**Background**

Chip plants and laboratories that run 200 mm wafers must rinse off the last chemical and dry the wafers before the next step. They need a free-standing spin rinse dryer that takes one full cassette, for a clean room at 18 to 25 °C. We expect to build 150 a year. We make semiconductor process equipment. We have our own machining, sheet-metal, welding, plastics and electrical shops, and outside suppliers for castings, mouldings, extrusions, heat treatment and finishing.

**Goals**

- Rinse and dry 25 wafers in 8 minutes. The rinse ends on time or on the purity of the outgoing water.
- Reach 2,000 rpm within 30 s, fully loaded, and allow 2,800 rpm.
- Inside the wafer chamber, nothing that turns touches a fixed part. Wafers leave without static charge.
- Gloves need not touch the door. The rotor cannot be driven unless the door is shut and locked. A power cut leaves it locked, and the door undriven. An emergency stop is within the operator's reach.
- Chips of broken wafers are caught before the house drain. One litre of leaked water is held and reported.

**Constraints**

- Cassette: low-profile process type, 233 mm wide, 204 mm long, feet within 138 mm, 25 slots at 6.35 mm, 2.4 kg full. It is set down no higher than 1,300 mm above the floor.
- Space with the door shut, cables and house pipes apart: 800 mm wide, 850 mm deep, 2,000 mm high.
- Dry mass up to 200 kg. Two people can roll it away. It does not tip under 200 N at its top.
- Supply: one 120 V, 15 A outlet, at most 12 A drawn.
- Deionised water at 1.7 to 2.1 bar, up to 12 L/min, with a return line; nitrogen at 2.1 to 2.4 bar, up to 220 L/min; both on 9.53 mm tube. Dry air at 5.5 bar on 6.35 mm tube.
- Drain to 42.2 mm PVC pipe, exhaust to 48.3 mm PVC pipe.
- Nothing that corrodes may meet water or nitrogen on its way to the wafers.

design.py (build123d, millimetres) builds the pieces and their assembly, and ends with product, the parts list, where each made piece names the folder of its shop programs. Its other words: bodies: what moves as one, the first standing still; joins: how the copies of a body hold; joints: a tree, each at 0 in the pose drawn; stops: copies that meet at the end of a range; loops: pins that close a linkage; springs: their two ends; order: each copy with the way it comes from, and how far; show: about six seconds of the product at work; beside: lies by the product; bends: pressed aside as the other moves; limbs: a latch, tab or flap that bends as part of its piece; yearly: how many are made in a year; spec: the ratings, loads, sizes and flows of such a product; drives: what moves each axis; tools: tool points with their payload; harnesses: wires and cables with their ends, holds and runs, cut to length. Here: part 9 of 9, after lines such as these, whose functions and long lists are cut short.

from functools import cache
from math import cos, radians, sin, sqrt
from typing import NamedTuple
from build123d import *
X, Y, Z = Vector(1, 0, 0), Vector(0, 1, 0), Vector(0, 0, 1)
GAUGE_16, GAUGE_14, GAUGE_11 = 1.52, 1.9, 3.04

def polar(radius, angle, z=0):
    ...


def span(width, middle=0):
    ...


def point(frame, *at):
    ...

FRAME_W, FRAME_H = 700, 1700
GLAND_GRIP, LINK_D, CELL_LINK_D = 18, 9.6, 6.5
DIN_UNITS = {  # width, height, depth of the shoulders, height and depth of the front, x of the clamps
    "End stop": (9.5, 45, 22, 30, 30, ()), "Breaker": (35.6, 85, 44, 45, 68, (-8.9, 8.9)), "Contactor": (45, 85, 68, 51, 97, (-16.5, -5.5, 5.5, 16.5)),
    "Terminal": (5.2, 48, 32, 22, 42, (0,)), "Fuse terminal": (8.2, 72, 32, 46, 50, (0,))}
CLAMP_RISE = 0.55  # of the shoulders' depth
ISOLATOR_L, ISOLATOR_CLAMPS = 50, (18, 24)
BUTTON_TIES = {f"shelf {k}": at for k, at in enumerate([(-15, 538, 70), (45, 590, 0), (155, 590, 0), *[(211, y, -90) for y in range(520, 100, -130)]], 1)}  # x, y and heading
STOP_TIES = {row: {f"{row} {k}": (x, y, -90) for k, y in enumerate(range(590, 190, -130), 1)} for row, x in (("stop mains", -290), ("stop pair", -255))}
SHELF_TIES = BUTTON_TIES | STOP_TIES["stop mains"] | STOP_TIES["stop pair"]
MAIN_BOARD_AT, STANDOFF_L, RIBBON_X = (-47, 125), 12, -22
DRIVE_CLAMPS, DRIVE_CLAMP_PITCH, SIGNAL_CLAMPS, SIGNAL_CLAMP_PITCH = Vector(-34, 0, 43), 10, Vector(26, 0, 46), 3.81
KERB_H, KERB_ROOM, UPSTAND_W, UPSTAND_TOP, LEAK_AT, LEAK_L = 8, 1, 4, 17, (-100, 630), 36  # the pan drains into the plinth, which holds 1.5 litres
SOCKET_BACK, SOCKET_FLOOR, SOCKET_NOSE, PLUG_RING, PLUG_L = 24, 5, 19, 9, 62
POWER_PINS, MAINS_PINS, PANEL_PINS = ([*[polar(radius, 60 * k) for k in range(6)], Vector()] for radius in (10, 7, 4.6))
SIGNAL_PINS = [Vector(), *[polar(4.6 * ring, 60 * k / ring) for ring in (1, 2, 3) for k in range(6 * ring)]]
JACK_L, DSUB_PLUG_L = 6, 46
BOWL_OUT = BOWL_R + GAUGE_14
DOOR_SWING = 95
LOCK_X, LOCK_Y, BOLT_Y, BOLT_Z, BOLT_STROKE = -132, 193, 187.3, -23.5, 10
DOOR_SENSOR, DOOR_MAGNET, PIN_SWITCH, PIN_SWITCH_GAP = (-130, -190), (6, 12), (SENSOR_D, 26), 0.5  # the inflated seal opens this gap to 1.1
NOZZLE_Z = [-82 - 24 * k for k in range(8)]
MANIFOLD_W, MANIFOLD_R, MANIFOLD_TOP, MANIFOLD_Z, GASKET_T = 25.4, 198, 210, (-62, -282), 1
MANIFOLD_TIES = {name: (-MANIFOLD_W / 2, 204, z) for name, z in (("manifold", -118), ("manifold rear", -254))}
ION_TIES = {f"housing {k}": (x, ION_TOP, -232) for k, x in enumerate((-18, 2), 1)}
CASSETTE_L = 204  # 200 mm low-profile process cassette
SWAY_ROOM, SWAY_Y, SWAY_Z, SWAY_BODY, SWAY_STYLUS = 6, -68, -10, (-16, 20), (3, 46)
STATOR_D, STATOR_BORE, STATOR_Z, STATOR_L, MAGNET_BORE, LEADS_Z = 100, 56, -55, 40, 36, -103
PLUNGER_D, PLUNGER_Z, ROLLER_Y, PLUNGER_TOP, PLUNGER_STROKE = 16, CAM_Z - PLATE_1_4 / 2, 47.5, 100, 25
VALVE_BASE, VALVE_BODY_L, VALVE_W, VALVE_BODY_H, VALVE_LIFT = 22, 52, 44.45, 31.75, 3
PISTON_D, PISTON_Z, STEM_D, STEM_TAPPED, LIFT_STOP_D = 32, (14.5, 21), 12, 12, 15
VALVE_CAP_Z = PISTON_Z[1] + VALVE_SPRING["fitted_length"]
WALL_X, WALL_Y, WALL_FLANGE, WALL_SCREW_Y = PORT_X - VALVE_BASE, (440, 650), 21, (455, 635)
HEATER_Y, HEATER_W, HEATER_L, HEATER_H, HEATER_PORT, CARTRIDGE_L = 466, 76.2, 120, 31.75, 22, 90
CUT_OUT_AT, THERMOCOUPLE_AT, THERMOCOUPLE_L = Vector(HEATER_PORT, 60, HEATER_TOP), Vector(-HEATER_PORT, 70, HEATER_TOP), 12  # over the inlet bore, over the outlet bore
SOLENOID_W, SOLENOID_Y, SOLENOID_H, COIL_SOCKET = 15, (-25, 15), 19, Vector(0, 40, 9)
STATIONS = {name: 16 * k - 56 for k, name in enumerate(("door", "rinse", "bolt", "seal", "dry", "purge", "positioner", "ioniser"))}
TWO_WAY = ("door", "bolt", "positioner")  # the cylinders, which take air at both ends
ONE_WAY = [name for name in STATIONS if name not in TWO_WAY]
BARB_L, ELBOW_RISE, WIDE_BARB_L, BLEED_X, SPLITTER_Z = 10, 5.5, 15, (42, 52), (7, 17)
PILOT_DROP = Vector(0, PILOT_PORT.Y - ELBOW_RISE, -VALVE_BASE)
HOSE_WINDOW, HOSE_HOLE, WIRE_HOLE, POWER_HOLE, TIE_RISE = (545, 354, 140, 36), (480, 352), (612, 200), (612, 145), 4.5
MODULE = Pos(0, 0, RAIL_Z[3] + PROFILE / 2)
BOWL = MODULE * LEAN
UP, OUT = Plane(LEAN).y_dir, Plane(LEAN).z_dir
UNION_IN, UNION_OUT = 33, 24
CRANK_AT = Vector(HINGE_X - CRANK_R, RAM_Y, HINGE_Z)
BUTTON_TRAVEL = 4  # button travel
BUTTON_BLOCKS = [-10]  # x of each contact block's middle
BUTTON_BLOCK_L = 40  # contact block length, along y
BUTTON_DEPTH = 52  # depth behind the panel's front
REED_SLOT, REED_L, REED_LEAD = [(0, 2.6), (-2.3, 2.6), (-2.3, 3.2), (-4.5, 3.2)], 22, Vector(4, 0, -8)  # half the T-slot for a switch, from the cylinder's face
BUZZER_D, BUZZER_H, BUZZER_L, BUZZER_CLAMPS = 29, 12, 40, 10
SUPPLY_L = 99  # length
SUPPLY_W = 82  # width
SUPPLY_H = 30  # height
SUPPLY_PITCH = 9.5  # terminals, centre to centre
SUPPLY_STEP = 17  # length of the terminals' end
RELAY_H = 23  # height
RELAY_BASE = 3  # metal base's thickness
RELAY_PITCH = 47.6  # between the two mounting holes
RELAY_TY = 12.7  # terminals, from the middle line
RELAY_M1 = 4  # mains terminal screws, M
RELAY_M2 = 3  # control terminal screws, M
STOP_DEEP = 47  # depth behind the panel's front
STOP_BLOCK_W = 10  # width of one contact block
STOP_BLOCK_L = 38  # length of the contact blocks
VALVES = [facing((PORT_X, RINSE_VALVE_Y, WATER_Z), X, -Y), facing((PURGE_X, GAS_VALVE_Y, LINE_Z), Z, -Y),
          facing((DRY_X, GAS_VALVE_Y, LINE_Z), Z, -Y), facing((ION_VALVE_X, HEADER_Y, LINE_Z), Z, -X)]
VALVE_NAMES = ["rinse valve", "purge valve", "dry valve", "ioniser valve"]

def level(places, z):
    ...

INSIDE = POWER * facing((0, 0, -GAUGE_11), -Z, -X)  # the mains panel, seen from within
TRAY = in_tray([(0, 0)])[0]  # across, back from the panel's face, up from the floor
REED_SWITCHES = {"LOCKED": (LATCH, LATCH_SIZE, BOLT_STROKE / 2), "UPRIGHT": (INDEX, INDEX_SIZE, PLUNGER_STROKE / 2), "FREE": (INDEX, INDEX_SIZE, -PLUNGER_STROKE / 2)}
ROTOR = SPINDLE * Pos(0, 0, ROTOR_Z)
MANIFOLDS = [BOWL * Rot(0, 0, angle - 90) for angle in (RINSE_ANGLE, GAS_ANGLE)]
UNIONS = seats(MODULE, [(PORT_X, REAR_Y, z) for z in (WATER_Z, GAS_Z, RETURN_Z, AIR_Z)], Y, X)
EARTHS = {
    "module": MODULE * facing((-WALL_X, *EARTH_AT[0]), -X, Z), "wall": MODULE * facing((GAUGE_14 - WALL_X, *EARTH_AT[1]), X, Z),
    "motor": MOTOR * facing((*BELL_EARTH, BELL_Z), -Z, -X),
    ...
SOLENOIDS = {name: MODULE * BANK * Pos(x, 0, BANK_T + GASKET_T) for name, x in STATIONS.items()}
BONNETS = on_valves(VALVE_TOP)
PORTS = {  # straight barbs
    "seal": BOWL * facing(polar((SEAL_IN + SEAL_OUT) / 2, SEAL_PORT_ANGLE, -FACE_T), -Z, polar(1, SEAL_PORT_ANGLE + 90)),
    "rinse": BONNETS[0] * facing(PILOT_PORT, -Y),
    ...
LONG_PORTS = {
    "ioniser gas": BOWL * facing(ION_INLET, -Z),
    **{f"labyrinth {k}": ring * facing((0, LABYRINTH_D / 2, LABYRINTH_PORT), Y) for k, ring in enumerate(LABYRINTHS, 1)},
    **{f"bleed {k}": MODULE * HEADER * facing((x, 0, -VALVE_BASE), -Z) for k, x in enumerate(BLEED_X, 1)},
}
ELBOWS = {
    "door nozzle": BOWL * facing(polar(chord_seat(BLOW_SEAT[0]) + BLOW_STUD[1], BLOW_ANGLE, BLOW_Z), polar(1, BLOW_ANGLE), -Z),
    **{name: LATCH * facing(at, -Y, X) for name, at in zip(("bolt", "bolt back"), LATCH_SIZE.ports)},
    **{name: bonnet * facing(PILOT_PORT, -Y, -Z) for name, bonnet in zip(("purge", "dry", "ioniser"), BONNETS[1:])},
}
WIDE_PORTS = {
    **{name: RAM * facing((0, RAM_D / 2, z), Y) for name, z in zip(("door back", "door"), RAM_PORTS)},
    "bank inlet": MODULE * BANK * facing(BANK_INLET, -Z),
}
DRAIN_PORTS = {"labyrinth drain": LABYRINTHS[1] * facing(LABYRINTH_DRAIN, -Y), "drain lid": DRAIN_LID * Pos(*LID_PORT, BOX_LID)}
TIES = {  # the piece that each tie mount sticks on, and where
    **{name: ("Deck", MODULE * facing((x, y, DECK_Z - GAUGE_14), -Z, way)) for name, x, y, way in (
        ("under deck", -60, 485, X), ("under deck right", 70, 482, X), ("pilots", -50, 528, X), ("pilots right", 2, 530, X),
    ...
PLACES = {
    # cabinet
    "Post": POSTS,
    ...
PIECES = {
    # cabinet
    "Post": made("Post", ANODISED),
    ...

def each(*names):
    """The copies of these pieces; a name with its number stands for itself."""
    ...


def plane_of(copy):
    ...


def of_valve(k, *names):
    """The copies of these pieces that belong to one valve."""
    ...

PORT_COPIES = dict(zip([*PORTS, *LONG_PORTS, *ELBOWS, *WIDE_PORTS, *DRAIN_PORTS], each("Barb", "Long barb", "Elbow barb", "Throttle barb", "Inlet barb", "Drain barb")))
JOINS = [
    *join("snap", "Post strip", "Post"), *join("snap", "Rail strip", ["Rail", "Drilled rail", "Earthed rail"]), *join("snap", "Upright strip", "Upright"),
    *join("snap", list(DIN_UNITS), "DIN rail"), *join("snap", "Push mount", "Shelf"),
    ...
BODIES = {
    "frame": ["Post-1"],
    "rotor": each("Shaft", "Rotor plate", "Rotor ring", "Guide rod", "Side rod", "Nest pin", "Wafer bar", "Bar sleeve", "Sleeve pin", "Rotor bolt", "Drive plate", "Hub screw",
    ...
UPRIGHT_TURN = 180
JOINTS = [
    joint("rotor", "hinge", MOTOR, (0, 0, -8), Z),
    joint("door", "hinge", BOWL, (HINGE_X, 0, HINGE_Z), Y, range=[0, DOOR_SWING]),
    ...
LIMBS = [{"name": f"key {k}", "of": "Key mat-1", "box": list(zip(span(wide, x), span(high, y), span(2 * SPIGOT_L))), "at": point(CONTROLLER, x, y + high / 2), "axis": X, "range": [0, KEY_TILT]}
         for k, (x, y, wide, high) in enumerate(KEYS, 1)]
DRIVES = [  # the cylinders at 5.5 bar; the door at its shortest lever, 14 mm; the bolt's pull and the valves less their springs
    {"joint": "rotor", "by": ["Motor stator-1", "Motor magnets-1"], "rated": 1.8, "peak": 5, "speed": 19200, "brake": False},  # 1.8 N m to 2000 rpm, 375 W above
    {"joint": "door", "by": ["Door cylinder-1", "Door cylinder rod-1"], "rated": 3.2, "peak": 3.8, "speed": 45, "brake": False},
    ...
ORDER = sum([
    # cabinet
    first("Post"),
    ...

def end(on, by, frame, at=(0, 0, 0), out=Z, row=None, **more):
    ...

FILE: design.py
def tie(name, bundle):
    mount = dict(zip([*TIES, *MANIFOLD_TIES, *ION_TIES, *SHELF_TIES], each("Tie mount", "Stud mount", "Push mount")))[name]
    return {"tie": mount, "at": plane_of(mount).offset(TIE_RISE + bundle / 2).origin, "along": plane_of(mount).x_dir}


def tied(names, length):
    """A row of ties with that much cable between each two."""
    return [step for name in names for step in (name, length)][:-1]


def lay(run, cover, frame):
    """A run with a cover of its own comes as a dictionary."""
    run, cover = (run["via"], run["cover"]) if isinstance(run, dict) else (run, cover)
    via = [point(frame, step) if isinstance(step, tuple) else step for step in run]
    return {"via": via, "cover": cover} if cover else via


MOTOR_PLUGS = {"phases": ("Mini-Fit 2x2", (-52, 508, 325)), "hall": ("JST SM 5", (-50, 480, 305))}
HALL_NETS = ("HALL 5V", "HALL 0V", "HALL A", "HALL B", "HALL C")
COILS = {**{f"{name.upper()} COIL": f"{name} coil.2" for name in STATIONS}, "SHUT COIL": "door coil.3"}
COIL_NETS = list(COILS)
CELL_NETS = ("CELL A", "CELL B", "CELL NTC", "CELL 0V")
BUTTON_NETS = ("START", "OPEN", "SHUT")
POWER_NETS = ("U", "V", "W", "PE", "GAS HEAT", "BOWL HEAT", "N")
AMPS = {"L CORD": 9.5, "N CORD": 9.5, "L IN": 9.5, "N IN": 9.5, "L": 9.5, "N": 5.5, "PE": 0, "L SUPPLY": 0.5, "L DRIVE": 3.5, "DRIVE ON": 3.5, "L HEAT": 5.5, "HEAT ON": 5.5,
        "L STOP": 0.1, "COIL ON": 0.1, "U": 3.5, "V": 3.5, "W": 3.5, "GAS HEAT": 3.1, "BOWL HEAT": 2.4}
HEADERS = {  # the main board's connectors J1 to J10, and their nets from pin 1 on
    "feed": ("24V IN", "0V"),
    "display": ("+5V", "+5V", "MOSI", "SCK", "DIGITS", "LAMPS", "ROW 1", "ROW 2", "0V", "0V"),
    "sensors": (*HALL_NETS, "+24V", "0V", "SPEED", "+24V", "0V", "DOOR", "+24V", "AIR"),
    "valves": ("STOP", *COIL_NETS, "+24V", "IONISER"),
    "thermocouple": ("TC+", "TC-"),
    "cell": CELL_NETS,
    "panel": ("+24V", *BUTTON_NETS, "+24V", "STOP", "BUZZER"),
    "amplifier": (*HALL_NETS, "COMMAND", "0V", "ENABLE", "+24V", "READY"),
    "relays": ("+24V", "GAS RELAY", "+24V", "BOWL RELAY", None),
    "switches": ("DOOR", "PIN HOME", "LOCKED", "+24V", "UPRIGHT", "+24V", "FREE", "STEADY", "+24V", "NO LEAK"),
}

SWITCH_PINS = {"PIN HOME": 0, "LOCKED": 1, "UPRIGHT": 3, "FREE": 5, "STEADY": 7, "NO LEAK": 8}  # each lies between this net of that connector and the next
FITTINGS = {
    **{name: end(PORT_COPIES[name], "fitting", place, Z * BARB_L) for name, place in (PORTS | LONG_PORTS | DRAIN_PORTS).items()},
    **{name: end(PORT_COPIES[name], "fitting", place, (BARB_L, 0, ELBOW_RISE), X) for name, place in ELBOWS.items()},
    **{name: end(PORT_COPIES[name], "fitting", place, Z * WIDE_BARB_L) for name, place in WIDE_PORTS.items()},
    "air": end("Air union-1", "fitting", UNIONS[3], Z * -UNION_IN, -Z),
}


def hoses(name, pairs, runs, ties=(), kind="PU hose", d=4):
    return wiring(name, {port: FITTINGS[port] for pair in pairs for port in pair}, ties, runs, cables=[{"kind": kind, "d": d, "from": source, "to": use} for source, use in pairs])


def from_bank(*uses):
    return [(f"bank {use}", use) for use in uses]


def below(valve):
    """Where a pilot hose comes out under the deck."""
    return tuple(point(VALVES[VALVE_NAMES.index(f"{valve} valve")], PILOT_DROP - Z * 8))


def wiring(name, ends, ties, runs, cover=None, after="Rear panel screw-1", frame=MODULE, holds=(), **lines):
    return {"name": name, "after": after, "ends": ends, "holds": {hold: tie(hold, bundle) for hold, bundle in ties} | dict(holds),
            "runs": [lay(run, cover, frame) for run in runs], **lines}


def colour(net, k):
    colours = ("brown", "blue", "black", "white", "grey", "pink", "green", "yellow", "violet")
    return "green-yellow" if net == "PE" else "white" if net.startswith("N") else "black" if net in AMPS else colours[k % len(colours)]


def cable(kind, d, source, use, first_pin, *nets, amps=0.1):
    return {"kind": kind, "d": d, "from": source, "to": use, "cores": [[net, str(first_pin + k), str(k + 1), colour(net, k), AMPS.get(net, amps)] for k, net in enumerate(nets)]}


def socket_back(name, pins):
    frame = PLACES[name][0]
    return end(f"{name}-1", "solder", frame, Z * -SOCKET_BACK, -Z, fitted_in_place=True, pins={str(k): point(frame, at) for k, at in enumerate(level(pins, -SOCKET_BACK), 1)})


def inline(plug, out, mate):
    """One half of a plug pair above the motor."""
    by, at = MOTOR_PLUGS[plug]
    return {"by": by, "at": point(MODULE, at), "out": out, "row": Y, "mates": mate, "fitted_in_place": True}


def own(name, by, at, out, row=None, copy=1, **more):
    return end(f"{name}-{copy}", by, PLACES[name][copy - 1], at, out, row, **more)


def wire(net, source, use, mm2, amps=None):
    return [net, source, use, f"{mm2} mm2 {colour(net, 0)}", amps or AMPS[net]]


def pin_to_pin(source, first_pin, use, nets, gauge="AWG24", amps=0.1):
    return [[net, f"{source}.{first_pin + k}", f"{use}.{k + 1}", f"{gauge} {colour(net, k)}", amps] for k, net in enumerate(nets)]


def earth_ring(name):
    return own("Earth screw", "ring M4", (0, 0, 0), X, Z, list(EARTHS).index(name) + 1)


def header(name):
    return {"board": "Main board-1", "ref": f"J{list(HEADERS).index(name) + 1}"}


def rail_clamps(name, side, *clamps, copy=1):
    """These clamps of a device on the rail, counted from the left, at its top (1) or bottom (-1)."""
    _, high, shoulder, _, _, xs = DIN_UNITS[name]
    mouths = [Vector(xs[k - 1], side * high / 2, CLAMP_RISE * shoulder) for k in clamps or [1]]
    pins = {str(k): point(PLACES[name][copy - 1], at) for k, at in enumerate(mouths, 1)}
    return own(name, "ferrule", sum(mouths, Vector()) / len(mouths), Y * side, X, copy, pins=pins)


def isolator_clamps(side):
    return own("Isolator block", "ferrule", (0, side * ISOLATOR_CLAMPS[1] / 2, -GAUGE_11 - ISOLATOR_L), -Z, X, pitch=ISOLATOR_CLAMPS[0])


def stop_clamps(block_side):
    return {name: own("Stop contacts", "ferrule", (block_side * STOP_BLOCK_W / 2, side * STOP_BLOCK_L / 2, 8 - STOP_DEEP), Y * side) for name, side in (("stop in", 1), ("stop out", -1))}


def supply_screws(first_screw, count):
    """From the front they are plus, minus, earth, neutral and live."""
    y = 3 - SUPPLY_W / 2 + (first_screw - 1 + count / 2) * SUPPLY_PITCH
    return own("Power supply", "fork M3", ((SUPPLY_L - SUPPLY_STEP) / 2, y, SUPPLY_H - 13), X, Z,
               pins={str(k + 1): point(PLACES["Power supply"][0], (SUPPLY_L - SUPPLY_STEP) / 2, y + (k - (count - 1) / 2) * SUPPLY_PITCH, SUPPLY_H - 13) for k in range(count)})


def relay_screws(copy, side):
    """The control (1) or mains (-1) pair."""
    at = Vector(side * (RELAY_PITCH + 1) / 2, 0, RELAY_BASE + 0.55 * (RELAY_H - RELAY_BASE) + 1)
    pins = {str(k): point(PLACES["Heater relay terminals"][copy - 1], at + Y * y) for k, y in enumerate(span(2 * RELAY_TY), 1)}
    return own("Heater relay terminals", f"fork M{RELAY_M2 if side > 0 else RELAY_M1}", at, X * side, Z, copy, pins=pins)


def plug(name, socket, by, copy=1, length=PLUG_L, **rating):
    return end(f"{socket}-{copy}", by, PLACES[name][copy - 1], Z * length, drawn=f"{name}-{copy}", fitted_in_place=True, **rating)


def gland(copy):
    return {"gland": {"by": copy, "at": plane_of(copy).offset(GLAND_GRIP).origin, "along": plane_of(copy).z_dir}}


def emitter_lead(k, aside, out, runs):
    ends = {"supply": own("Ioniser supply", "lead", (-44, aside, 14), -X), "emitter": own("Emitter", "lead", out * 4.5 + Z * 9, out, copy=k)}
    return wiring(f"Emitter lead {k}", ends, [(f"{name} {k}", 4) for name in ("rim", "emitter", "crown", "housing")], runs,
                  cables=[{"kind": "high-voltage cable 10 kV", "d": 3, "from": "supply", "to": "emitter", "amps": 0.001}])


def in_controller(name, ends, runs, ties=(), cover=None, **lines):
    return wiring(name, ends, ties, runs, cover, "Relay screw-1", TRAY, **lines)


def on_mains_panel(name, ends, runs, ties=(), after=earth_ring("panel")["on"], **lines):
    return wiring(name, ends, ties, runs, after=after, frame=INSIDE, **lines)


def link(name, controller, module, through, run, kind, d, nets):
    return on_mains_panel(name, {"controller": controller, "module": module}, [run], after="Power plug-1", holds=gland(through), cables=[cable(kind, d, "controller", "module", 1, *nets)])


SIGNAL_HEADERS = {"sensors": 1, "valves": 14, "thermocouple": 26, "switches": 28}  # the first pin of each in the signal connectors
COIL_FEED = [f"socket.{SIGNAL_HEADERS['valves']}", *[f"{name} coil.1" for name in reversed(STATIONS)]]  # looped from plug to plug

# Supplies: 120 V AC, 15 A, by cord, isolator and breaker; 24 V DC, 2.2 A, from the controller's supply; 5 V, 1 A, on the main board; 160 V DC
#   within the amplifier; 5 kV, 1 mA, from the ioniser supply; air at 5.5 bar, nitrogen at 2.4 bar and water at 2.1 bar from the rear unions.
# Fuses: 1 heaters, 8 A, and 2 amplifier, 6.3 A, both through the contactor; 3 stop circuit, 1 A; 4 the 24 V supply, 2 A.
# Mains inlet: 1-2 supply, 3-4 amplifier, 5-6 heaters, each live and neutral; 7 earth.
# Power socket: 1-3 motor, 3.5 A, from the amplifier; 4 earth; 5 gas heater, 3.1 A, from relay 1 through the gas pressure switch and
#   the cut-out; 6 bowl blanket, 2.4 A, from relay 2; 7 neutral.
# Signal socket, to the main board: 1-5 Hall sensors, passed on to the amplifier; 6-8 speed sensor, 9-11 door interlock, 12-13 air switch,
#   14-23 nine solenoid coils, 24-25 ioniser, 26-27 heater thermocouple, 28-30 lock pin and bolt switches, in series with the door interlock,
#   31-34 the positioner's two switches, 35-37 sway and leak switches. The 15-pin socket takes the resistivity cell to the main board.
# One contact of the stop button drops the contactor; the other feeds all solenoid coils and, like the three push buttons, is an input of the
#   main board, by the panel socket, whose pin 7 drives the buzzer. Without current the door is limp, and open it rests past centre on its stop.
# Earth leads go to the mains panel, frame, controller, dry wall, motor, bowl and heater block.
HARNESSES = [
    hoses("Air supply", [("air", "bank inlet")], [("air", 135, (130, 630, 226), (95, 660, 231), "air 1", 95, "air 2", 130, (-66, 640, 270), "bank inlet")], [("air 1", 6.5), ("air 2", 6.5)], d=6.35),
    hoses("Door and rinse air", from_bank("door", "door back", "rinse"), [
        ("bank door", 120, (-132, 488, 350), "under deck"), ("bank door back", 120, (-132, 488, 361), "under deck"), ("bank rinse", 120, (-132, 503, 352), "under deck"),
        ("under deck", 132, "under deck right", 150, (110, 480, 358), (WALL_X, *HOSE_HOLE), (154, 470, 330), "wet wall"), ("wet wall", 102, "rinse"),
        ("wet wall", 78, "wet wall middle", 111, "wet wall foot", 135, (152, 436, 52), "pan right rear", 57, "pan right"),
        ("pan right", 148, (155, 253, 40), "door"), ("pan right", 220, (192, 208, 46), (175, 158, 56), "door back")],
        [*[(name, 9) for name in ("under deck", "under deck right", "wet wall")], *[(name, 8) for name in ("wet wall middle", "wet wall foot", "pan right rear", "pan right")]]),
    hoses("Bolt and seal air", from_bank("bolt", "bolt back", "seal"), [
        ("bank bolt back", 100, (-154, 494, 360), "dry wall"), ("bank bolt", 120, (-164, 497, 368), "dry wall"), ("bank seal", 105, (-154, 510, 370), "dry wall"),
        ("dry wall", 145, "manifold rear", 138, "manifold"),
        ("manifold", 100, (-88, 160, 472), "bolt"), ("manifold", 100, (-105, 160, 468), "bolt back"), ("manifold", 140, (-128, 150, 415), "seal")],
        [(name, 9) for name in ("dry wall", *MANIFOLD_TIES)]),
    hoses("Positioner air", from_bank("positioner"), [("bank positioner", 148, (-132, 585, 352), "positioner")]),
    hoses("Positioner return air", from_bank("positioner back"), [("bank positioner back", 148, (-126, 590, 346), (-75, 586, 318), "positioner back")]),
    hoses("Dry and purge pilots", from_bank("dry", "purge"), [
        ("bank dry", 135, (-132, 546, 355), "pilots"), ("bank purge", 140, (-132, 561, 355), "pilots"),
        ("pilots", 125, (-8, 514, 358), below("dry"), "dry"), ("pilots", 53, "pilots right", 135, (46, 514, 354), below("purge"), "purge")], [("pilots", 8), ("pilots right", 4)]),
    hoses("Ioniser pilot", from_bank("ioniser"), [("bank ioniser", 149, (-132, 606, 350), (-100, 630, 357), below("ioniser"), "ioniser")]),
    hoses("Ioniser and door gas", [("splitter 1", "ioniser gas"), ("splitter 2", "door nozzle")], [
        ("splitter 1", 116, (-124, 598, 444), (-117, 575, 410), "deck rear"), ("splitter 2", 123, (-133, 596, 448), (-124, 573, 412), "deck rear"), ("deck rear", 84, "deck left"),
        ("deck left", 145, (-95, 420, 386), (-55, 390, 382), "bowl top"), ("bowl top", 120, (22, 385, 400), (17, 378, 428), "ioniser gas"),
        ("bowl top", 80, "bowl crown", 110, "bowl back", 340, (195, 335, 238), (204, 220, 236), "door nozzle")],
        [("deck rear", 8), ("deck left", 8), ("bowl top", 8), ("bowl crown", 4), ("bowl back", 4)], "PFA hose"),
    hoses("Labyrinth gas", [("bleed 1", "labyrinth 1"), ("bleed 2", "labyrinth 2")], [
        ("bleed 1", 95, (38, 595, 354), "bleeds"), ("bleed 2", 95, (48, 594, 352), "bleeds"), ("bleeds", 102, (35, 488, 360), "bleeds front"),
        ("bleeds front", 136, (10, 395, 345), "labyrinth 1"), ("bleeds front", 126, (18, 409, 340), "labyrinth 2")], [("bleeds", 8), ("bleeds front", 8)], "PFA hose"),
    hoses("Labyrinth drain", [("labyrinth drain", "drain lid")], [("labyrinth drain", 77, "drain lid")], kind="PU hose 6x4", d=6),
    wiring("Module power", {
        "socket": socket_back("Power socket", POWER_PINS),
        "motor": inline("phases", -X, "Motor leads.plug"),
        "earth": earth_ring("module"), "heater": earth_ring("heater"),
        "gas switch": own("Pressure switch", "flag 6.3", (0, -3.2, 38), -Y, X, pitch=12),
        "cut-out": own("Thermostat", "flag 6.3", (0, 3.2, 17), Y, X, pitch=10),
        "cartridge": own("Cartridge heater", "lead", (-2, 0, CARTRIDGE_L + 6), Z, Y, pitch=3),
        "blanket": own("Bowl heater", "lead", polar(BOWL_OUT + 2, 45, -260), -Z, polar(1, 135), pitch=3)},
        [("power", 8), ("power front", 6), ("deck front", 6), ("deck middle", 5), ("blanket tie", 5)], [
        ("socket", 95, (-150, 632, 135), (-138, 634, 118), "earth"),
        ("socket", 275, (-150, 625, 150), (-WALL_X, *POWER_HOLE), (-116, 595, 175), (-120, 565, 280), "power"),
        ("power", 85, (-105, 500, 318), "motor"), ("power", 140, (-108, 462, 345), "power front", 115, (-25, 435, 368), (-8, 422, 380), "deck front"),
        ("deck front", 135, (-12, 420, 420), (-42, 425, 424), "cartridge"), ("deck front", 111, (-4, 505, 392), "deck middle"), ("deck middle", 80, (6, 592, 408), "heater"),
        ("deck middle", 135, (15, 590, 430), (45, 580, 456), "gas switch"), ("deck middle", 140, (0, 592, 424), (-24, 580, 442), "cut-out"),
        ("deck front", 148, (25, 415, 385), (65, 382, 370), "blanket tie"), ("blanket tie", 85, (138, 362, 358), (136, 348, 368), "blanket")], "ties",
        wires=[*[[phase, f"socket.{k}", f"motor.{k}", "0.75 mm2 black", 3.5] for k, phase in enumerate("UVW", 1)], ["PE", "socket.4", "earth.1", "1.5 mm2 green-yellow"],
               ["GAS HEAT", "socket.5", "gas switch.1", "0.75 mm2 brown silicone", 3.1], ["GAS ON", "gas switch.2", "cut-out.1", "0.75 mm2 brown silicone", 3.1],
               ["GAS SAFE", "cut-out.2", "cartridge.1", "0.75 mm2 brown silicone", 3.1], ["N", "cartridge.2", "socket.7", "0.75 mm2 blue silicone", 3.1],
               ["BOWL HEAT", "socket.6", "blanket.1", "0.75 mm2 brown silicone", 2.4], ["N", "blanket.2", "socket.7", "0.75 mm2 blue silicone", 2.4],
               ["PE", "socket.4", "heater.1", "0.75 mm2 green-yellow silicone"]]),
    wiring("Motor leads", {"motor": own("Motor windings", "lead", (-3, 45, LEADS_Z - STATOR_Z), Y, Z, pitch=2.4), "plug": inline("phases", X, "Module power.motor")}, [],
              [("motor", 95, (-2.5, 504, 295), "plug")], "sleeve", "Motor windings-1", wires=[[phase, f"motor.{k}", f"plug.{k}", "0.75 mm2 black", 3.5] for k, phase in enumerate("UVW", 1)]),
    wiring("Hall leads", {"sensors": own("Motor windings", "lead", (3, 45, LEADS_Z - STATOR_Z), Y, Z, pitch=1.4), "plug": inline("hall", X, "Module signals.hall")}, [],
              [("sensors", 90, (2.5, 500, 287), (-8, 484, 303), "plug")], "sleeve", "Motor windings-1", wires=[[net, f"sensors.{k}", f"plug.{k}", "AWG26 white", 0.1] for k, net in enumerate(HALL_NETS, 1)]),
    wiring("Motor earth", {name: earth_ring(name) for name in ("wall", "motor")}, [],
           [("wall", 150, (-112, 594, 118), (-66, 586, 130), (-54, 556, 142), "motor")], wires=[["PE", "wall.1", "motor.1", "1.5 mm2 green-yellow flex"]]),
    wiring("Bowl earth", {name: earth_ring(name) for name in ("wall front", "bowl")}, [],
           [("wall front", 185, (-138, 365, 90), (-136, 315, 76), "bowl")], wires=[["PE", "wall front.1", "bowl.1", "1.5 mm2 green-yellow"]]),
    wiring("Rear panel earth", {"wall middle": earth_ring("wall middle"), "panel": own("Panel earth screw", "ring M4", (0, 0, 0), X, Z)}, [],
           [("wall middle", 210, (-165, 575, 118), (-200, 640, 155), "panel")], wires=[["PE", "wall middle.1", "panel.1", "1.5 mm2 green-yellow"]]),
    wiring("Module signals", {
        "socket": socket_back("Signal socket", SIGNAL_PINS),
        "hall": inline("hall", -X, "Hall leads.plug"),
        "speed": own("Speed sensor", "lead", (-60, 0, -14), -Z),
        "door": own("Door sensor", "lead", (0, 0, -32), -Z),
        "air switch": own("Air switch", "lead", (0, 0, 26), Z),
        **{f"{name} coil": end(copy, "JST XH 3" if name == "door" else "JST XH 2", SOLENOIDS[name], COIL_SOCKET, Y, X, keyed="a numbered sleeve")
           for name, copy in zip((*TWO_WAY, *ONE_WAY), each("Door solenoid", "Cylinder solenoid", "Pilot solenoid"))},
        "ioniser": own("Ioniser supply", "lead", (44, -18, 28), X),
        "thermocouple": own("Thermocouple", "lead", Z * THERMOCOUPLE_L, Z),
        "PIN HOME": own("Pin switch", "lead", Z * PIN_SWITCH[1], Z), "STEADY": own("Sway switch", "lead", Z * SWAY_BODY[0], -Z), "NO LEAK": own("Leak switch", "lead", Z * LEAK_L, Z),
        **{net: own("Reed switch", "lead", REED_LEAD, X, copy=k) for k, net in enumerate(REED_SWITCHES, 1)}},
        [("signals", 6), *[(name, 7) for name in ("coils 1", "coils 2", "coils 3", "signals outside")],
         *[(name, 5) for name in ("switches", "switches rear", "dry wall foot", "pan left", "pan left front", "gusset foot")],
         *[(name, 3) for name in ("signals front", "deck edge", "gusset", "face 1", "face 2", "face 3")]], [
        ("socket", 120, (-166, 610, 222), "ioniser"),
        ("socket", 110, (-160, 625, 214), (-WALL_X, *WIRE_HOLE), "fork"), ("fork", 70, (-75, 608, 193), "speed"),
        ("fork", 140, (-88, 625, 225), (-118, 636, 275), "switches"), ("switches", 95, (-105, 660, 336), "switches rear"),
        ("switches rear", 115, (-12, 655, 324), "UPRIGHT"), ("switches rear", 110, (-12, 657, 344), "FREE"),
        ("fork", 145, (-84, 592, 222), (-108, 555, 258), "signals"), ("signals", 105, (-105, 482, 290), "hall"),
        ("signals", 124, (-124, 465, 278), "signals front", 125, (-125, 428, 372), (-124, 445, 400), "deck edge", 140, (-122, 522, 430), (-98, 534, 462), "thermocouple"),
        ("socket", 52, "coils 3", 49, "coils 2", 49, "coils 1", 44, "signals outside"), ("signals outside", 125, (-141, 425, 236), (-143, 412, 268), "air switch"),
        *[(f"coils {(k + 4) // 3}", (65, 50, 40)[(k + 1) % 3], f"{name} coil") for k, name in enumerate(STATIONS)],
        ("signals outside", 125, (-138, 442, 200), "dry wall foot", 150, (-180, 458, 55), "pan left", 138, (-206, 355, 31), "pan left front", 138, "gusset foot"),
        ("gusset foot", 140, (-140, 100, 72), "door"), ("gusset foot", 105, "gusset", 80, "face 3", 138, "face 2", 134, "face 1", 150, (-160, 125, 446), (-112, 142, 452), "LOCKED"),
        ("face 1", 140, (-168, 125, 448), (-152, 168, 456), "PIN HOME"), ("dry wall foot", 128, (-136, 432, 112), (-108, 436, 135), "STEADY"), ("fork", 190, (-85, 622, 170), "NO LEAK")],
        holds={"fork": {"at": point(MODULE, 22 - WALL_X, *WIRE_HOLE), "along": X}},
        wires=[*[["STOP", source, use, "AWG26 red", 0.3] for source, use in zip(COIL_FEED, COIL_FEED[1:])],
               *[[net, f"socket.{k}", use, f"AWG26 {colour(net, k)}", 0.05] for k, (net, use) in enumerate(COILS.items(), SIGNAL_HEADERS["valves"] + 1)]],
        cables=[cable("5x0.14 screened cable", 4, "socket", "hall", 1, *HALL_NETS),
                cable("3x0.14 cable", 3, "socket", "speed", 6, "+24V", "0V", "SPEED"), cable("3x0.14 cable", 3, "socket", "door", 9, "+24V", "0V", "DOOR"),
                cable("2x0.14 cable", 3, "socket", "air switch", 12, "+24V", "AIR"),
                cable("2x0.25 cable", 3.5, "socket", "ioniser", 24, "+24V", "IONISER", amps=0.2), cable("2x0.14 thermocouple cable", 2.2, "socket", "thermocouple", SIGNAL_HEADERS["thermocouple"], "TC+", "TC-"),
                *[cable("2x0.14 cable", 2.7, "socket", net, SIGNAL_HEADERS["switches"] + k, *HEADERS["switches"][k:k + 2]) for net, k in SWITCH_PINS.items()]]),
    wiring("Cell lead", {"socket": own("Cell socket", "solder", (0, 0, -8), -Z, X, pitch=2.77), "cell": own("Resistivity cell", "lead", (8, 0, 32), X)},
           [("pan middle", 4), ("pan rear", 4), ("rear panel", 4), ("rear panel top", 4)], [
        ("cell", 115, (105, 362, 50), (126, 378, 34), "pan middle"), ("pan middle", 255, (123, 470, 28), (120, 580, 28), "pan rear"), ("pan rear", 290, (-30, 640, 35), (-55, 675, 100), "rear panel"),
        ("rear panel", 120, "rear panel top", 188, (-133, 664, 326), (-150, 640, 348), (-160, 622, 332), (-157, 642, 315), "socket")],
        cables=[cable("4x0.14 screened cable", 3.5, "socket", "cell", 1, *CELL_NETS)]),
    emitter_lead(1, -4, -Y, [("supply", 145, (-146, 372, 190), "rim 1", 106, "emitter 1", 80, "crown 1", 140, (-45, 380, 428), "housing 1", 105, (-24, 250, 472), "emitter")]),
    emitter_lead(2, 4, -X, [("supply", 145, (-135, 372, 182), "rim 2", 106, "emitter 2", 80, "crown 2", 145, (-24, 380, 428), "housing 2", 44, "emitter")]),
    # controller
    in_controller("Controller power", {
        "inlet": socket_back("Mains inlet", MAINS_PINS), "outlet": socket_back("Power outlet", POWER_PINS), "supply": supply_screws(4, 2),
        "amplifier": own("Motor amplifier", "ferrule", DRIVE_CLAMPS, -X, Y, pitch=DRIVE_CLAMP_PITCH), "gas": relay_screws(1, -1), "bowl": relay_screws(2, -1),
        **{f"{name} earth": earth_ring(name) for name in ("inlet", "outlet", "amplifier")}}, [
        ("inlet", 85, (98, 348, 28), "inlet earth"), ("outlet", 80, (50, 352, 22), "outlet earth"), ("amplifier earth", 55, "tray rear"),
        ("inlet", 135, (70, 345, 48), (22, 340, 20), "tray rear"), ("outlet", 105, "tray rear"), ("tray rear", 60, "supply"), ("tray rear", 95, (10, 272, 38), "amplifier"),
        ("tray rear", 135, "tray front"), ("tray front", 60, "gas"), ("tray front", 90, (55, 160, 14), "bowl")], [("tray rear", 10), ("tray front", 6)],
        wires=[wire("L SUPPLY", "inlet.1", "supply.2", 0.75), wire("N", "inlet.2", "supply.1", 0.75, 0.5),
               wire("DRIVE ON", "inlet.3", "amplifier.6", 1), wire("N", "inlet.4", "amplifier.5", 1, 3.5), wire("PE", "amplifier.4", "amplifier earth.1", 1.5),
               *[wire(phase, f"amplifier.{k}", f"outlet.{k}", 1) for k, phase in enumerate("UVW", 1)],
               wire("HEAT ON", "inlet.5", "gas.1", 0.75, 3.1), wire("HEAT ON", "inlet.5", "bowl.1", 0.75, 2.4), wire("N", "inlet.6", "outlet.7", 1),
               wire("GAS HEAT", "gas.2", "outlet.5", 0.75), wire("BOWL HEAT", "bowl.2", "outlet.6", 0.75),
               wire("PE", "inlet.7", "inlet earth.1", 1.5), wire("PE", "outlet.4", "outlet earth.1", 1.5)]),
    in_controller("Supply earth", {"supply": supply_screws(3, 1), "earth": earth_ring("supply")}, [("supply", 75, (6, 242, 10), (-5, 220, 4), "earth")],
                  wires=[wire("PE", "supply.1", "earth.1", 1)]),
    in_controller("Board feed", {"supply": supply_screws(1, 2), "board": header("feed")}, [("supply", 90, (4, 232, 34), (-8, 205, 50), "board")], cover="twisted",
                  wires=pin_to_pin("supply", 1, "board", HEADERS["feed"], "AWG20", 1)),
    in_controller("Controller signals", {
        "outlet": socket_back("Signal outlet", SIGNAL_PINS), "panel socket": socket_back("Panel socket", PANEL_PINS),
        "cell socket": own("Cell socket", "solder", (0, 0, -8), -Z, X, 2, pitch=2.77), **{name: header(name) for name in (*SIGNAL_HEADERS, "cell", "panel")}}, [
        ("outlet", 75, "tray side 1"), ("cell socket", 115, (-70, 352, 64), "tray side 1"), ("panel socket", 130, (-45, 345, 50), (-95, 335, 52), "tray side 1"),
        ("tray side 1", 77, "tray side 2", 72, "tray side 3", 46, "tray side 4"), ("tray side 2", 90, (-85, 205, 52), "panel"), ("tray side 2", 85, "cell"),
        ("tray side 3", 60, "sensors"), ("tray side 4", 60, "valves"), ("tray side 4", 90, (-102, 78, 52), "thermocouple"), ("tray side 3", 105, (-85, 150, 66), "switches")],
        [(f"tray side {k}", 10 - k) for k in range(1, 5)],
        wires=[*[line for name in ("sensors", "valves", "switches") for line in pin_to_pin("outlet", SIGNAL_HEADERS[name], name, HEADERS[name], "AWG26", 0.3)],
               *pin_to_pin("panel socket", 1, "panel", HEADERS["panel"], "AWG26")],
        cables=[cable("2x0.14 thermocouple cable", 2.2, "outlet", "thermocouple", SIGNAL_HEADERS["thermocouple"], *HEADERS["thermocouple"]),
                cable("4x0.14 screened cable", 3.5, "cell socket", "cell", 1, *CELL_NETS)]),
    in_controller("Amplifier lead", {"board": header("amplifier"), "amplifier": own("Motor amplifier", "ferrule", SIGNAL_CLAMPS, Z, Y, pitch=SIGNAL_CLAMP_PITCH)},
                  [("board", 149, (15, 160, 58), (85, 178, 52), "amplifier top", 85, (102, 244, 78), "amplifier")], [("amplifier top", 6)], "braid",
                  wires=pin_to_pin("board", 1, "amplifier", HEADERS["amplifier"])),
    in_controller("Relay lead", {"board": header("relays"), "gas": relay_screws(1, 1), "bowl": relay_screws(2, 1)},
                  [("board", 120, (6, 85, 44), (28, 42, 28), "gas"), ("board", 150, (15, 92, 48), (70, 42, 30), "bowl")], cover="twisted",
                  wires=pin_to_pin("board", 1, "gas", HEADERS["relays"][:2], "AWG22") + pin_to_pin("board", 3, "bowl", HEADERS["relays"][2:4], "AWG22")),
    wiring("Display ribbon", {"main": {**header("display"), "exit": Y}, "display": {"board": "Display board-1", "ref": "J1", "exit": Z}}, [],
           [("main", 135, (RIBBON_X, 85, 48), (RIBBON_X, 52, 76), "display")], after="Bezel screw-1", frame=TRAY,
           cables=[{"kind": "ribbon 10-way", "from": "main", "to": "display", "cores": [[net, str(k), str(k), "grey", 0.25] for k, net in enumerate(HEADERS["display"], 1)]}]),
    # mains panel
    on_mains_panel("Isolator leads", {"isolator": isolator_clamps(1), "breaker": rail_clamps("Breaker", 1, 2, 1)}, [("isolator", 149, (188, 46, 72), (108, 66, 42), "breaker")],
                   wires=[wire(net, f"isolator.{k}", f"breaker.{k}", 2.5) for k, net in enumerate(("L IN", "N IN"), 1)]),
    on_mains_panel("Live lead", {"breaker": rail_clamps("Breaker", -1, 2), "fuses": rail_clamps("Fuse terminal", -1, copy=4)}, [("breaker", 90, (77, -74, 36), "fuses")],
                   wires=[wire("L", "breaker.1", "fuses.1", 2.5)]),
    on_mains_panel("Neutral lead", {"breaker": rail_clamps("Breaker", -1, 1), "neutrals": rail_clamps("Terminal", -1)}, [("breaker", 60, (72, -61, 30), "neutrals")],
                   wires=[wire("N", "breaker.1", "neutrals.1", 2.5, AMPS["L"])]),
    *[on_mains_panel(name, {"fuse": rail_clamps("Fuse terminal", 1, copy=k), "contactor": rail_clamps("Contactor", 1, 5 - k)}, [("fuse", 16 + 30 * k, (24, 52 + 9 * k, 35), "contactor")],
                     wires=[wire(net, "fuse.1", "contactor.1", 1.5)]) for k, name, net in ((1, "Heater fuse lead", "L HEAT"), (2, "Drive fuse lead", "L DRIVE"))],
    on_mains_panel("Stop circuit", {"fuse": rail_clamps("Fuse terminal", 1, copy=3), "coil": rail_clamps("Contactor", 1, 1), **stop_clamps(-1)}, [
        ("fuse", 148, (30, 60, 15), (-40, 54, 10), "stop coil"), ("coil", 100, (-28, 64, 36), "stop coil"),
        {"via": ("stop coil", 122, "stop corner", 225, (-245, 42, 25), (-285, -50, 50), *tied(STOP_TIES["stop mains"], 133)), "cover": "sleeve"},
        ("stop mains 4", 85, "stop in"), ("stop mains 4", 185, (-272, -85, 570), (-278, -65, 625), "stop out")],
        [(name, 5) for name in ("stop coil", "stop corner", *STOP_TIES["stop mains"])], earth_ring("frame")["on"],
        wires=[wire("L STOP", "fuse.1", "stop in.1", 0.75), wire("COIL ON", "stop out.1", "coil.1", 0.75)]),
    on_mains_panel("Coil return", {"coil": rail_clamps("Contactor", -1, 1), "neutrals": rail_clamps("Terminal", -1, copy=3)}, [("coil", 130, (5, -64, 28), (58, -56, 14), "neutrals")],
                   wires=[wire("N", "coil.1", "neutrals.1", 0.75, 0.1)]),
    on_mains_panel("Frame earth", {name: earth_ring(name) for name in ("panel", "frame")}, [("panel", 90, (-112, -56, 18), (-135, -80, 24), "frame")], after=earth_ring("frame")["on"],
                   wires=[wire("PE", "panel.1", "frame.1", 2.5)]),
    on_mains_panel("Mains cord", {"plug": own("Cord plug", "mould", (0, 0, 0), Z), "isolator": isolator_clamps(-1), "earth": earth_ring("cord"),
                                  "strip": {"by": "strip", "at": plane_of("Gland-1").offset(-35).origin, "along": -Y}}, [
        ("plug", 1935, (140, -1670, -110), (220, -1550, -110), (220, -130, -100), "gland", 54, "strip"),
        {"via": ("strip", 105, (212, -10, 82), "isolator"), "cover": "sleeve"}, ("strip", 140, (198, -46, 66), (178, -52, 20), "earth")], after="Cord plug-1", holds=gland("Gland-1"),
        cables=[cable("3x2.5 cable", LINK_D, "plug", "strip", 1, "L CORD", "N CORD", "PE")],
        wires=[wire("L CORD", "strip.1", "isolator.1", 2.5), wire("N CORD", "strip.2", "isolator.2", 2.5), wire("PE", "strip.3", "earth.1", 2.5)]),
    on_mains_panel("Controller feed", {
        "plug": plug("Feed plug", "Mains inlet", "M17 7", amps=15, mm2=1.5), "fuse": rail_clamps("Fuse terminal", 1, copy=4), "contactor": rail_clamps("Contactor", -1, 3, 4),
        "earth": earth_ring("feed"), **{f"neutral {k}": rail_clamps("Terminal", 1, copy=k) for k in (1, 2, 3)}}, [
        {"via": ("plug", 92, "fork"), "cover": "sleeve"}, ("fork", 132, (58, 62, 48), "fuse"), *[("fork", 122, (58 + 6 * k, 48, 48), f"neutral {k}") for k in (1, 2, 3)],
        ("fork", 147, (55, -35, 85), (22, -68, 60), "contactor"), ("fork", 149, (135, -5, 80), (160, -30, 16), "earth")],
        after="Feed plug-1", holds={"fork": {"at": point(INSIDE, 84, 8, 115), "along": Y}},
        wires=[wire("L SUPPLY", "fuse.1", "plug.1", 0.75), wire("N", "neutral 1.1", "plug.2", 0.75, 0.5), wire("DRIVE ON", "contactor.1", "plug.3", 1.5), wire("N", "neutral 2.1", "plug.4", 1.5, 3.5),
               wire("HEAT ON", "contactor.2", "plug.5", 1.5), wire("N", "neutral 3.1", "plug.6", 1.5), wire("PE", "earth.1", "plug.7", 1.5)]),
    on_mains_panel("Buttons", {
        "plug": plug("Panel plug", "Panel socket", "M12 7", amps=5, mm2=0.5), **stop_clamps(1), "buzzer": own("Buzzer", "ferrule", Z * -BUZZER_L, -Z, X, pitch=BUZZER_CLAMPS),
        **{net: own("Button contacts", "ferrule", (BUTTON_BLOCKS[0], 0, -BUTTON_DEPTH), -Z, Y, k, pitch=BUTTON_BLOCK_L - 12) for k, net in enumerate(BUTTON_NETS, 1)}}, [
        {"via": ("plug", 140, (-20, -40, 176), "shelf 1", 90, "shelf 2", 114, "shelf 3", 110, *tied(list(BUTTON_TIES)[3:], 135)), "cover": "spiral"},
        ("shelf 7", 80, (211, -72, 585), "SHUT"), ("shelf 7", 130, (215, -45, 584), "OPEN"), ("shelf 7", 185, (207, -20, 580), "START"),
        {"via": ("plug", 260, (-50, 35, 130), (-90, 16, 30), "stop signal"), "cover": "sleeve"},
        {"via": ("stop signal", 235, (-215, 12, 14), (-250, -55, 52), *tied(STOP_TIES["stop pair"], 133)), "cover": "sleeve"},
        ("stop pair 4", 100, "stop in"), ("stop pair 4", 205, (-255, -60, 570), (-275, -47, 628), "stop out"), ("stop signal", 148, (-158, 6, 28), (-135, -2, 58), (-95, -8, 62), "buzzer")],
        [(name, 4) for name in (*BUTTON_TIES, *STOP_TIES["stop pair"], "stop signal")], "Panel plug-1",
        wires=[*[["+24V", source, f"{use}.1", "AWG24 brown", 0.1] for source, use in zip(("plug.1", "plug.1", "OPEN.1"), BUTTON_NETS)], ["+24V", "plug.5", "stop in.1", "AWG24 brown", 0.4],
               *[[net, f"plug.{k}", f"{net}.2", f"AWG24 {colour(net, k)}", 0.1] for k, net in enumerate(BUTTON_NETS, 2)], ["STOP", "plug.6", "stop out.1", "AWG24 pink", 0.4],
               ["+24V", "plug.5", "buzzer.1", "AWG24 brown", 0.02], ["BUZZER", "plug.7", "buzzer.2", "AWG24 violet", 0.02]]),
    # from the controller down the rear to the module
    link("Power link", plug("Power pin plug", "Power outlet", "M23 7", amps=15, mm2=1.5), plug("Power plug", "Power socket", "M23 7", amps=15, mm2=1.5), "Gland-2",
         ("controller", 295, (-48, -10, 118), "gland", 670, (-125, -150, -150), (-150, -440, -180), "module"), "7x1 screened cable", LINK_D, POWER_NETS),
    link("Signal link", plug("Signal pin plug", "Signal outlet", "M23 37", amps=5), plug("Signal plug", "Signal socket", "M23 37", amps=5), "Gland-3",
         ("controller", 270, "gland", 555, (-195, -130, -120), (-165, -380, -148), "module"), "37x0.14 screened cable with a type K pair", LINK_D, sum((HEADERS[name] for name in SIGNAL_HEADERS), ())),
    link("Cell link", *[plug("Cell plug", "Cell socket", "D-sub 15", copy, DSUB_PLUG_L) for copy in (2, 1)], "Narrow gland-1",
         ("controller", 285, "gland", 440, (-160, -110, -95), (-157, -320, -112), "module"), "4x0.25 screened cable", CELL_LINK_D, CELL_NETS),
]

SHOW = [
    {"move": {"bolt": BOLT_STROKE}, "seconds": 0.2},
    {"move": {"rotor": UPRIGHT_TURN}, "seconds": 0.6},
    {"move": {"positioner": PLUNGER_STROKE, "bolt": 0}, "seconds": 0.2},
    {"move": {"door": DOOR_SWING}, "seconds": 1.3},
    {"move": {"door": 0}, "seconds": 1.1},
    {"move": {"bolt": BOLT_STROKE, "positioner": 0, "start button": BUTTON_TRAVEL, "rinse valve": VALVE_LIFT}, "seconds": 0.3},
    {"move": {"rotor": 540, "start button": 0}, "seconds": 1, "steady": True},
    {"move": {"rotor": 720, "rinse valve": 0, "purge valve": VALVE_LIFT}, "seconds": 0.4, "steady": True},
    {"move": {"rotor": 1800, "purge valve": 0, "dry valve": VALVE_LIFT, "ioniser valve": VALVE_LIFT}, "seconds": 1.6, "steady": True},
    {"move": {"bolt": 0, "dry valve": 0, "ioniser valve": 0}, "seconds": 0.2},
]

product = {
    "name": "Spin rinse dryer for 200 mm wafers",
    "yearly": 150,
    "pieces": PIECES,
    "bodies": BODIES,
    "joins": JOINS,
    "joints": JOINTS,
    "loops": [{"between": ["door ram", "door"], "at": point(BOWL, CRANK_AT), "axis": UP}],
    "stops": [{"joint": "door", "at": 0, "between": ["Lock pin-1", "Lock block-1"]}, {"joint": "door", "at": DOOR_SWING, "between": ["Yoke-1", "Door stop-1"]},
              *[{"joint": name, "at": lift, "between": of_valve(k, *pair)} for k, name in enumerate(VALVE_NAMES, 1)
                for lift, pair in ((0, ("Valve poppet", "Valve body")), (VALVE_LIFT, ("Valve piston", "Valve cap")))]],
    "springs": [{"copy": spring, "from": [name, point(bonnet, Z * PISTON_Z[1])], "to": ["frame", point(bonnet, Z * VALVE_CAP_Z)]}
                for spring, name, bonnet in zip(each("Valve spring"), VALVE_NAMES, BONNETS)],
    "bends": [list(pair) for pair in zip(each("Valve diaphragm"), each("Valve poppet"))],
    "limbs": LIMBS,
    "drives": DRIVES,
    "tools": [{"on": "Rotor plate-1", "at": point(ROTOR, 0, 0, CASSETTE_L / 2), "payload_kg": 2.4}],  # a PFA cassette with 25 wafers
    "beside": ["Cord plug-1"],
    "harnesses": HARNESSES,
    "order": ORDER,
    "show": SHOW,
    "spec": {
        "size": [FRAME_W, None, 1810],
        "grams": 175000,
        "volts": 120, "watts": 1100, "rpm": 3200, "wafer": 200, "bar": 2.4, "range_c": [15, 70],
        "hot": {"Cartridge heater-1": 133, "Bowl heater-1": 65},
        "meets": ["DI water", "N2"],
        "wetted": each("Bowl shell", "Bowl back", "Face plate", "Drain channel", "Drain outlet", "Door seal", "Window", "Rotor plate", "Rotor ring", "Guide rod", "Side rod", "Nest pin",
                       "Bar sleeve", "Counterweight", "Drive plate", "Hub screw", "Manifold", "Gas manifold", "Rinse nozzle", "Gas nozzle", "Door nozzle",
                       "Water tube", "Rinse tube", "Return tube", "Valve body", "Valve diaphragm", "Valve poppet", "Wafer bar", "Sleeve pin", "Swirl disc", "Trickle orifice", "Labyrinth seal",
                       "Rotor bolt", "Trim weight", "Trim weight screw", "Seal sleeve", "Labyrinth ring", "Manifold gasket", "Door nozzle seal",
                       "Ioniser housing", "Ioniser flange", "Ioniser seal", "Emitter", "Nozzle seal", "Labyrinth drain ring"),
        "mates": [["Rotor ring-1", "cassette nest 200", point(ROTOR, 0, 0, CASSETTE_L), OUT], *[[union, "compression union 9.53"] for union in each("Union")],
                  ["Air union-1", "compression union 6.35"], ["Exhaust coupling-1", "pipe socket 48.3"], ["Waste pipe-1", "pipe end 42.2"],
                  ["Manifold-1", "G1/4"], ["Header-1", "G1/4"]],
        "flows": [
            {"of": "water", "bar": 2.1, "in": point(UNIONS[0], 0, 0, UNION_OUT - 3), "out": point(MANIFOLDS[0], 0, MANIFOLD_R, NOZZLE_Z[-1] - 8),
             "open": {"rinse valve": VALVE_LIFT}, "shut": {"rinse valve": 0}, "bore": 2.5},
            {"of": "nitrogen", "bar": 2.4, "in": point(UNIONS[1], 0, 0, UNION_OUT - 3), "out": point(MANIFOLDS[1], 0, MANIFOLD_R, NOZZLE_Z[-1] - 8),
             "open": {"dry valve": VALVE_LIFT}, "shut": {"dry valve": 0}, "bore": 2.5},
        ],
    },
}
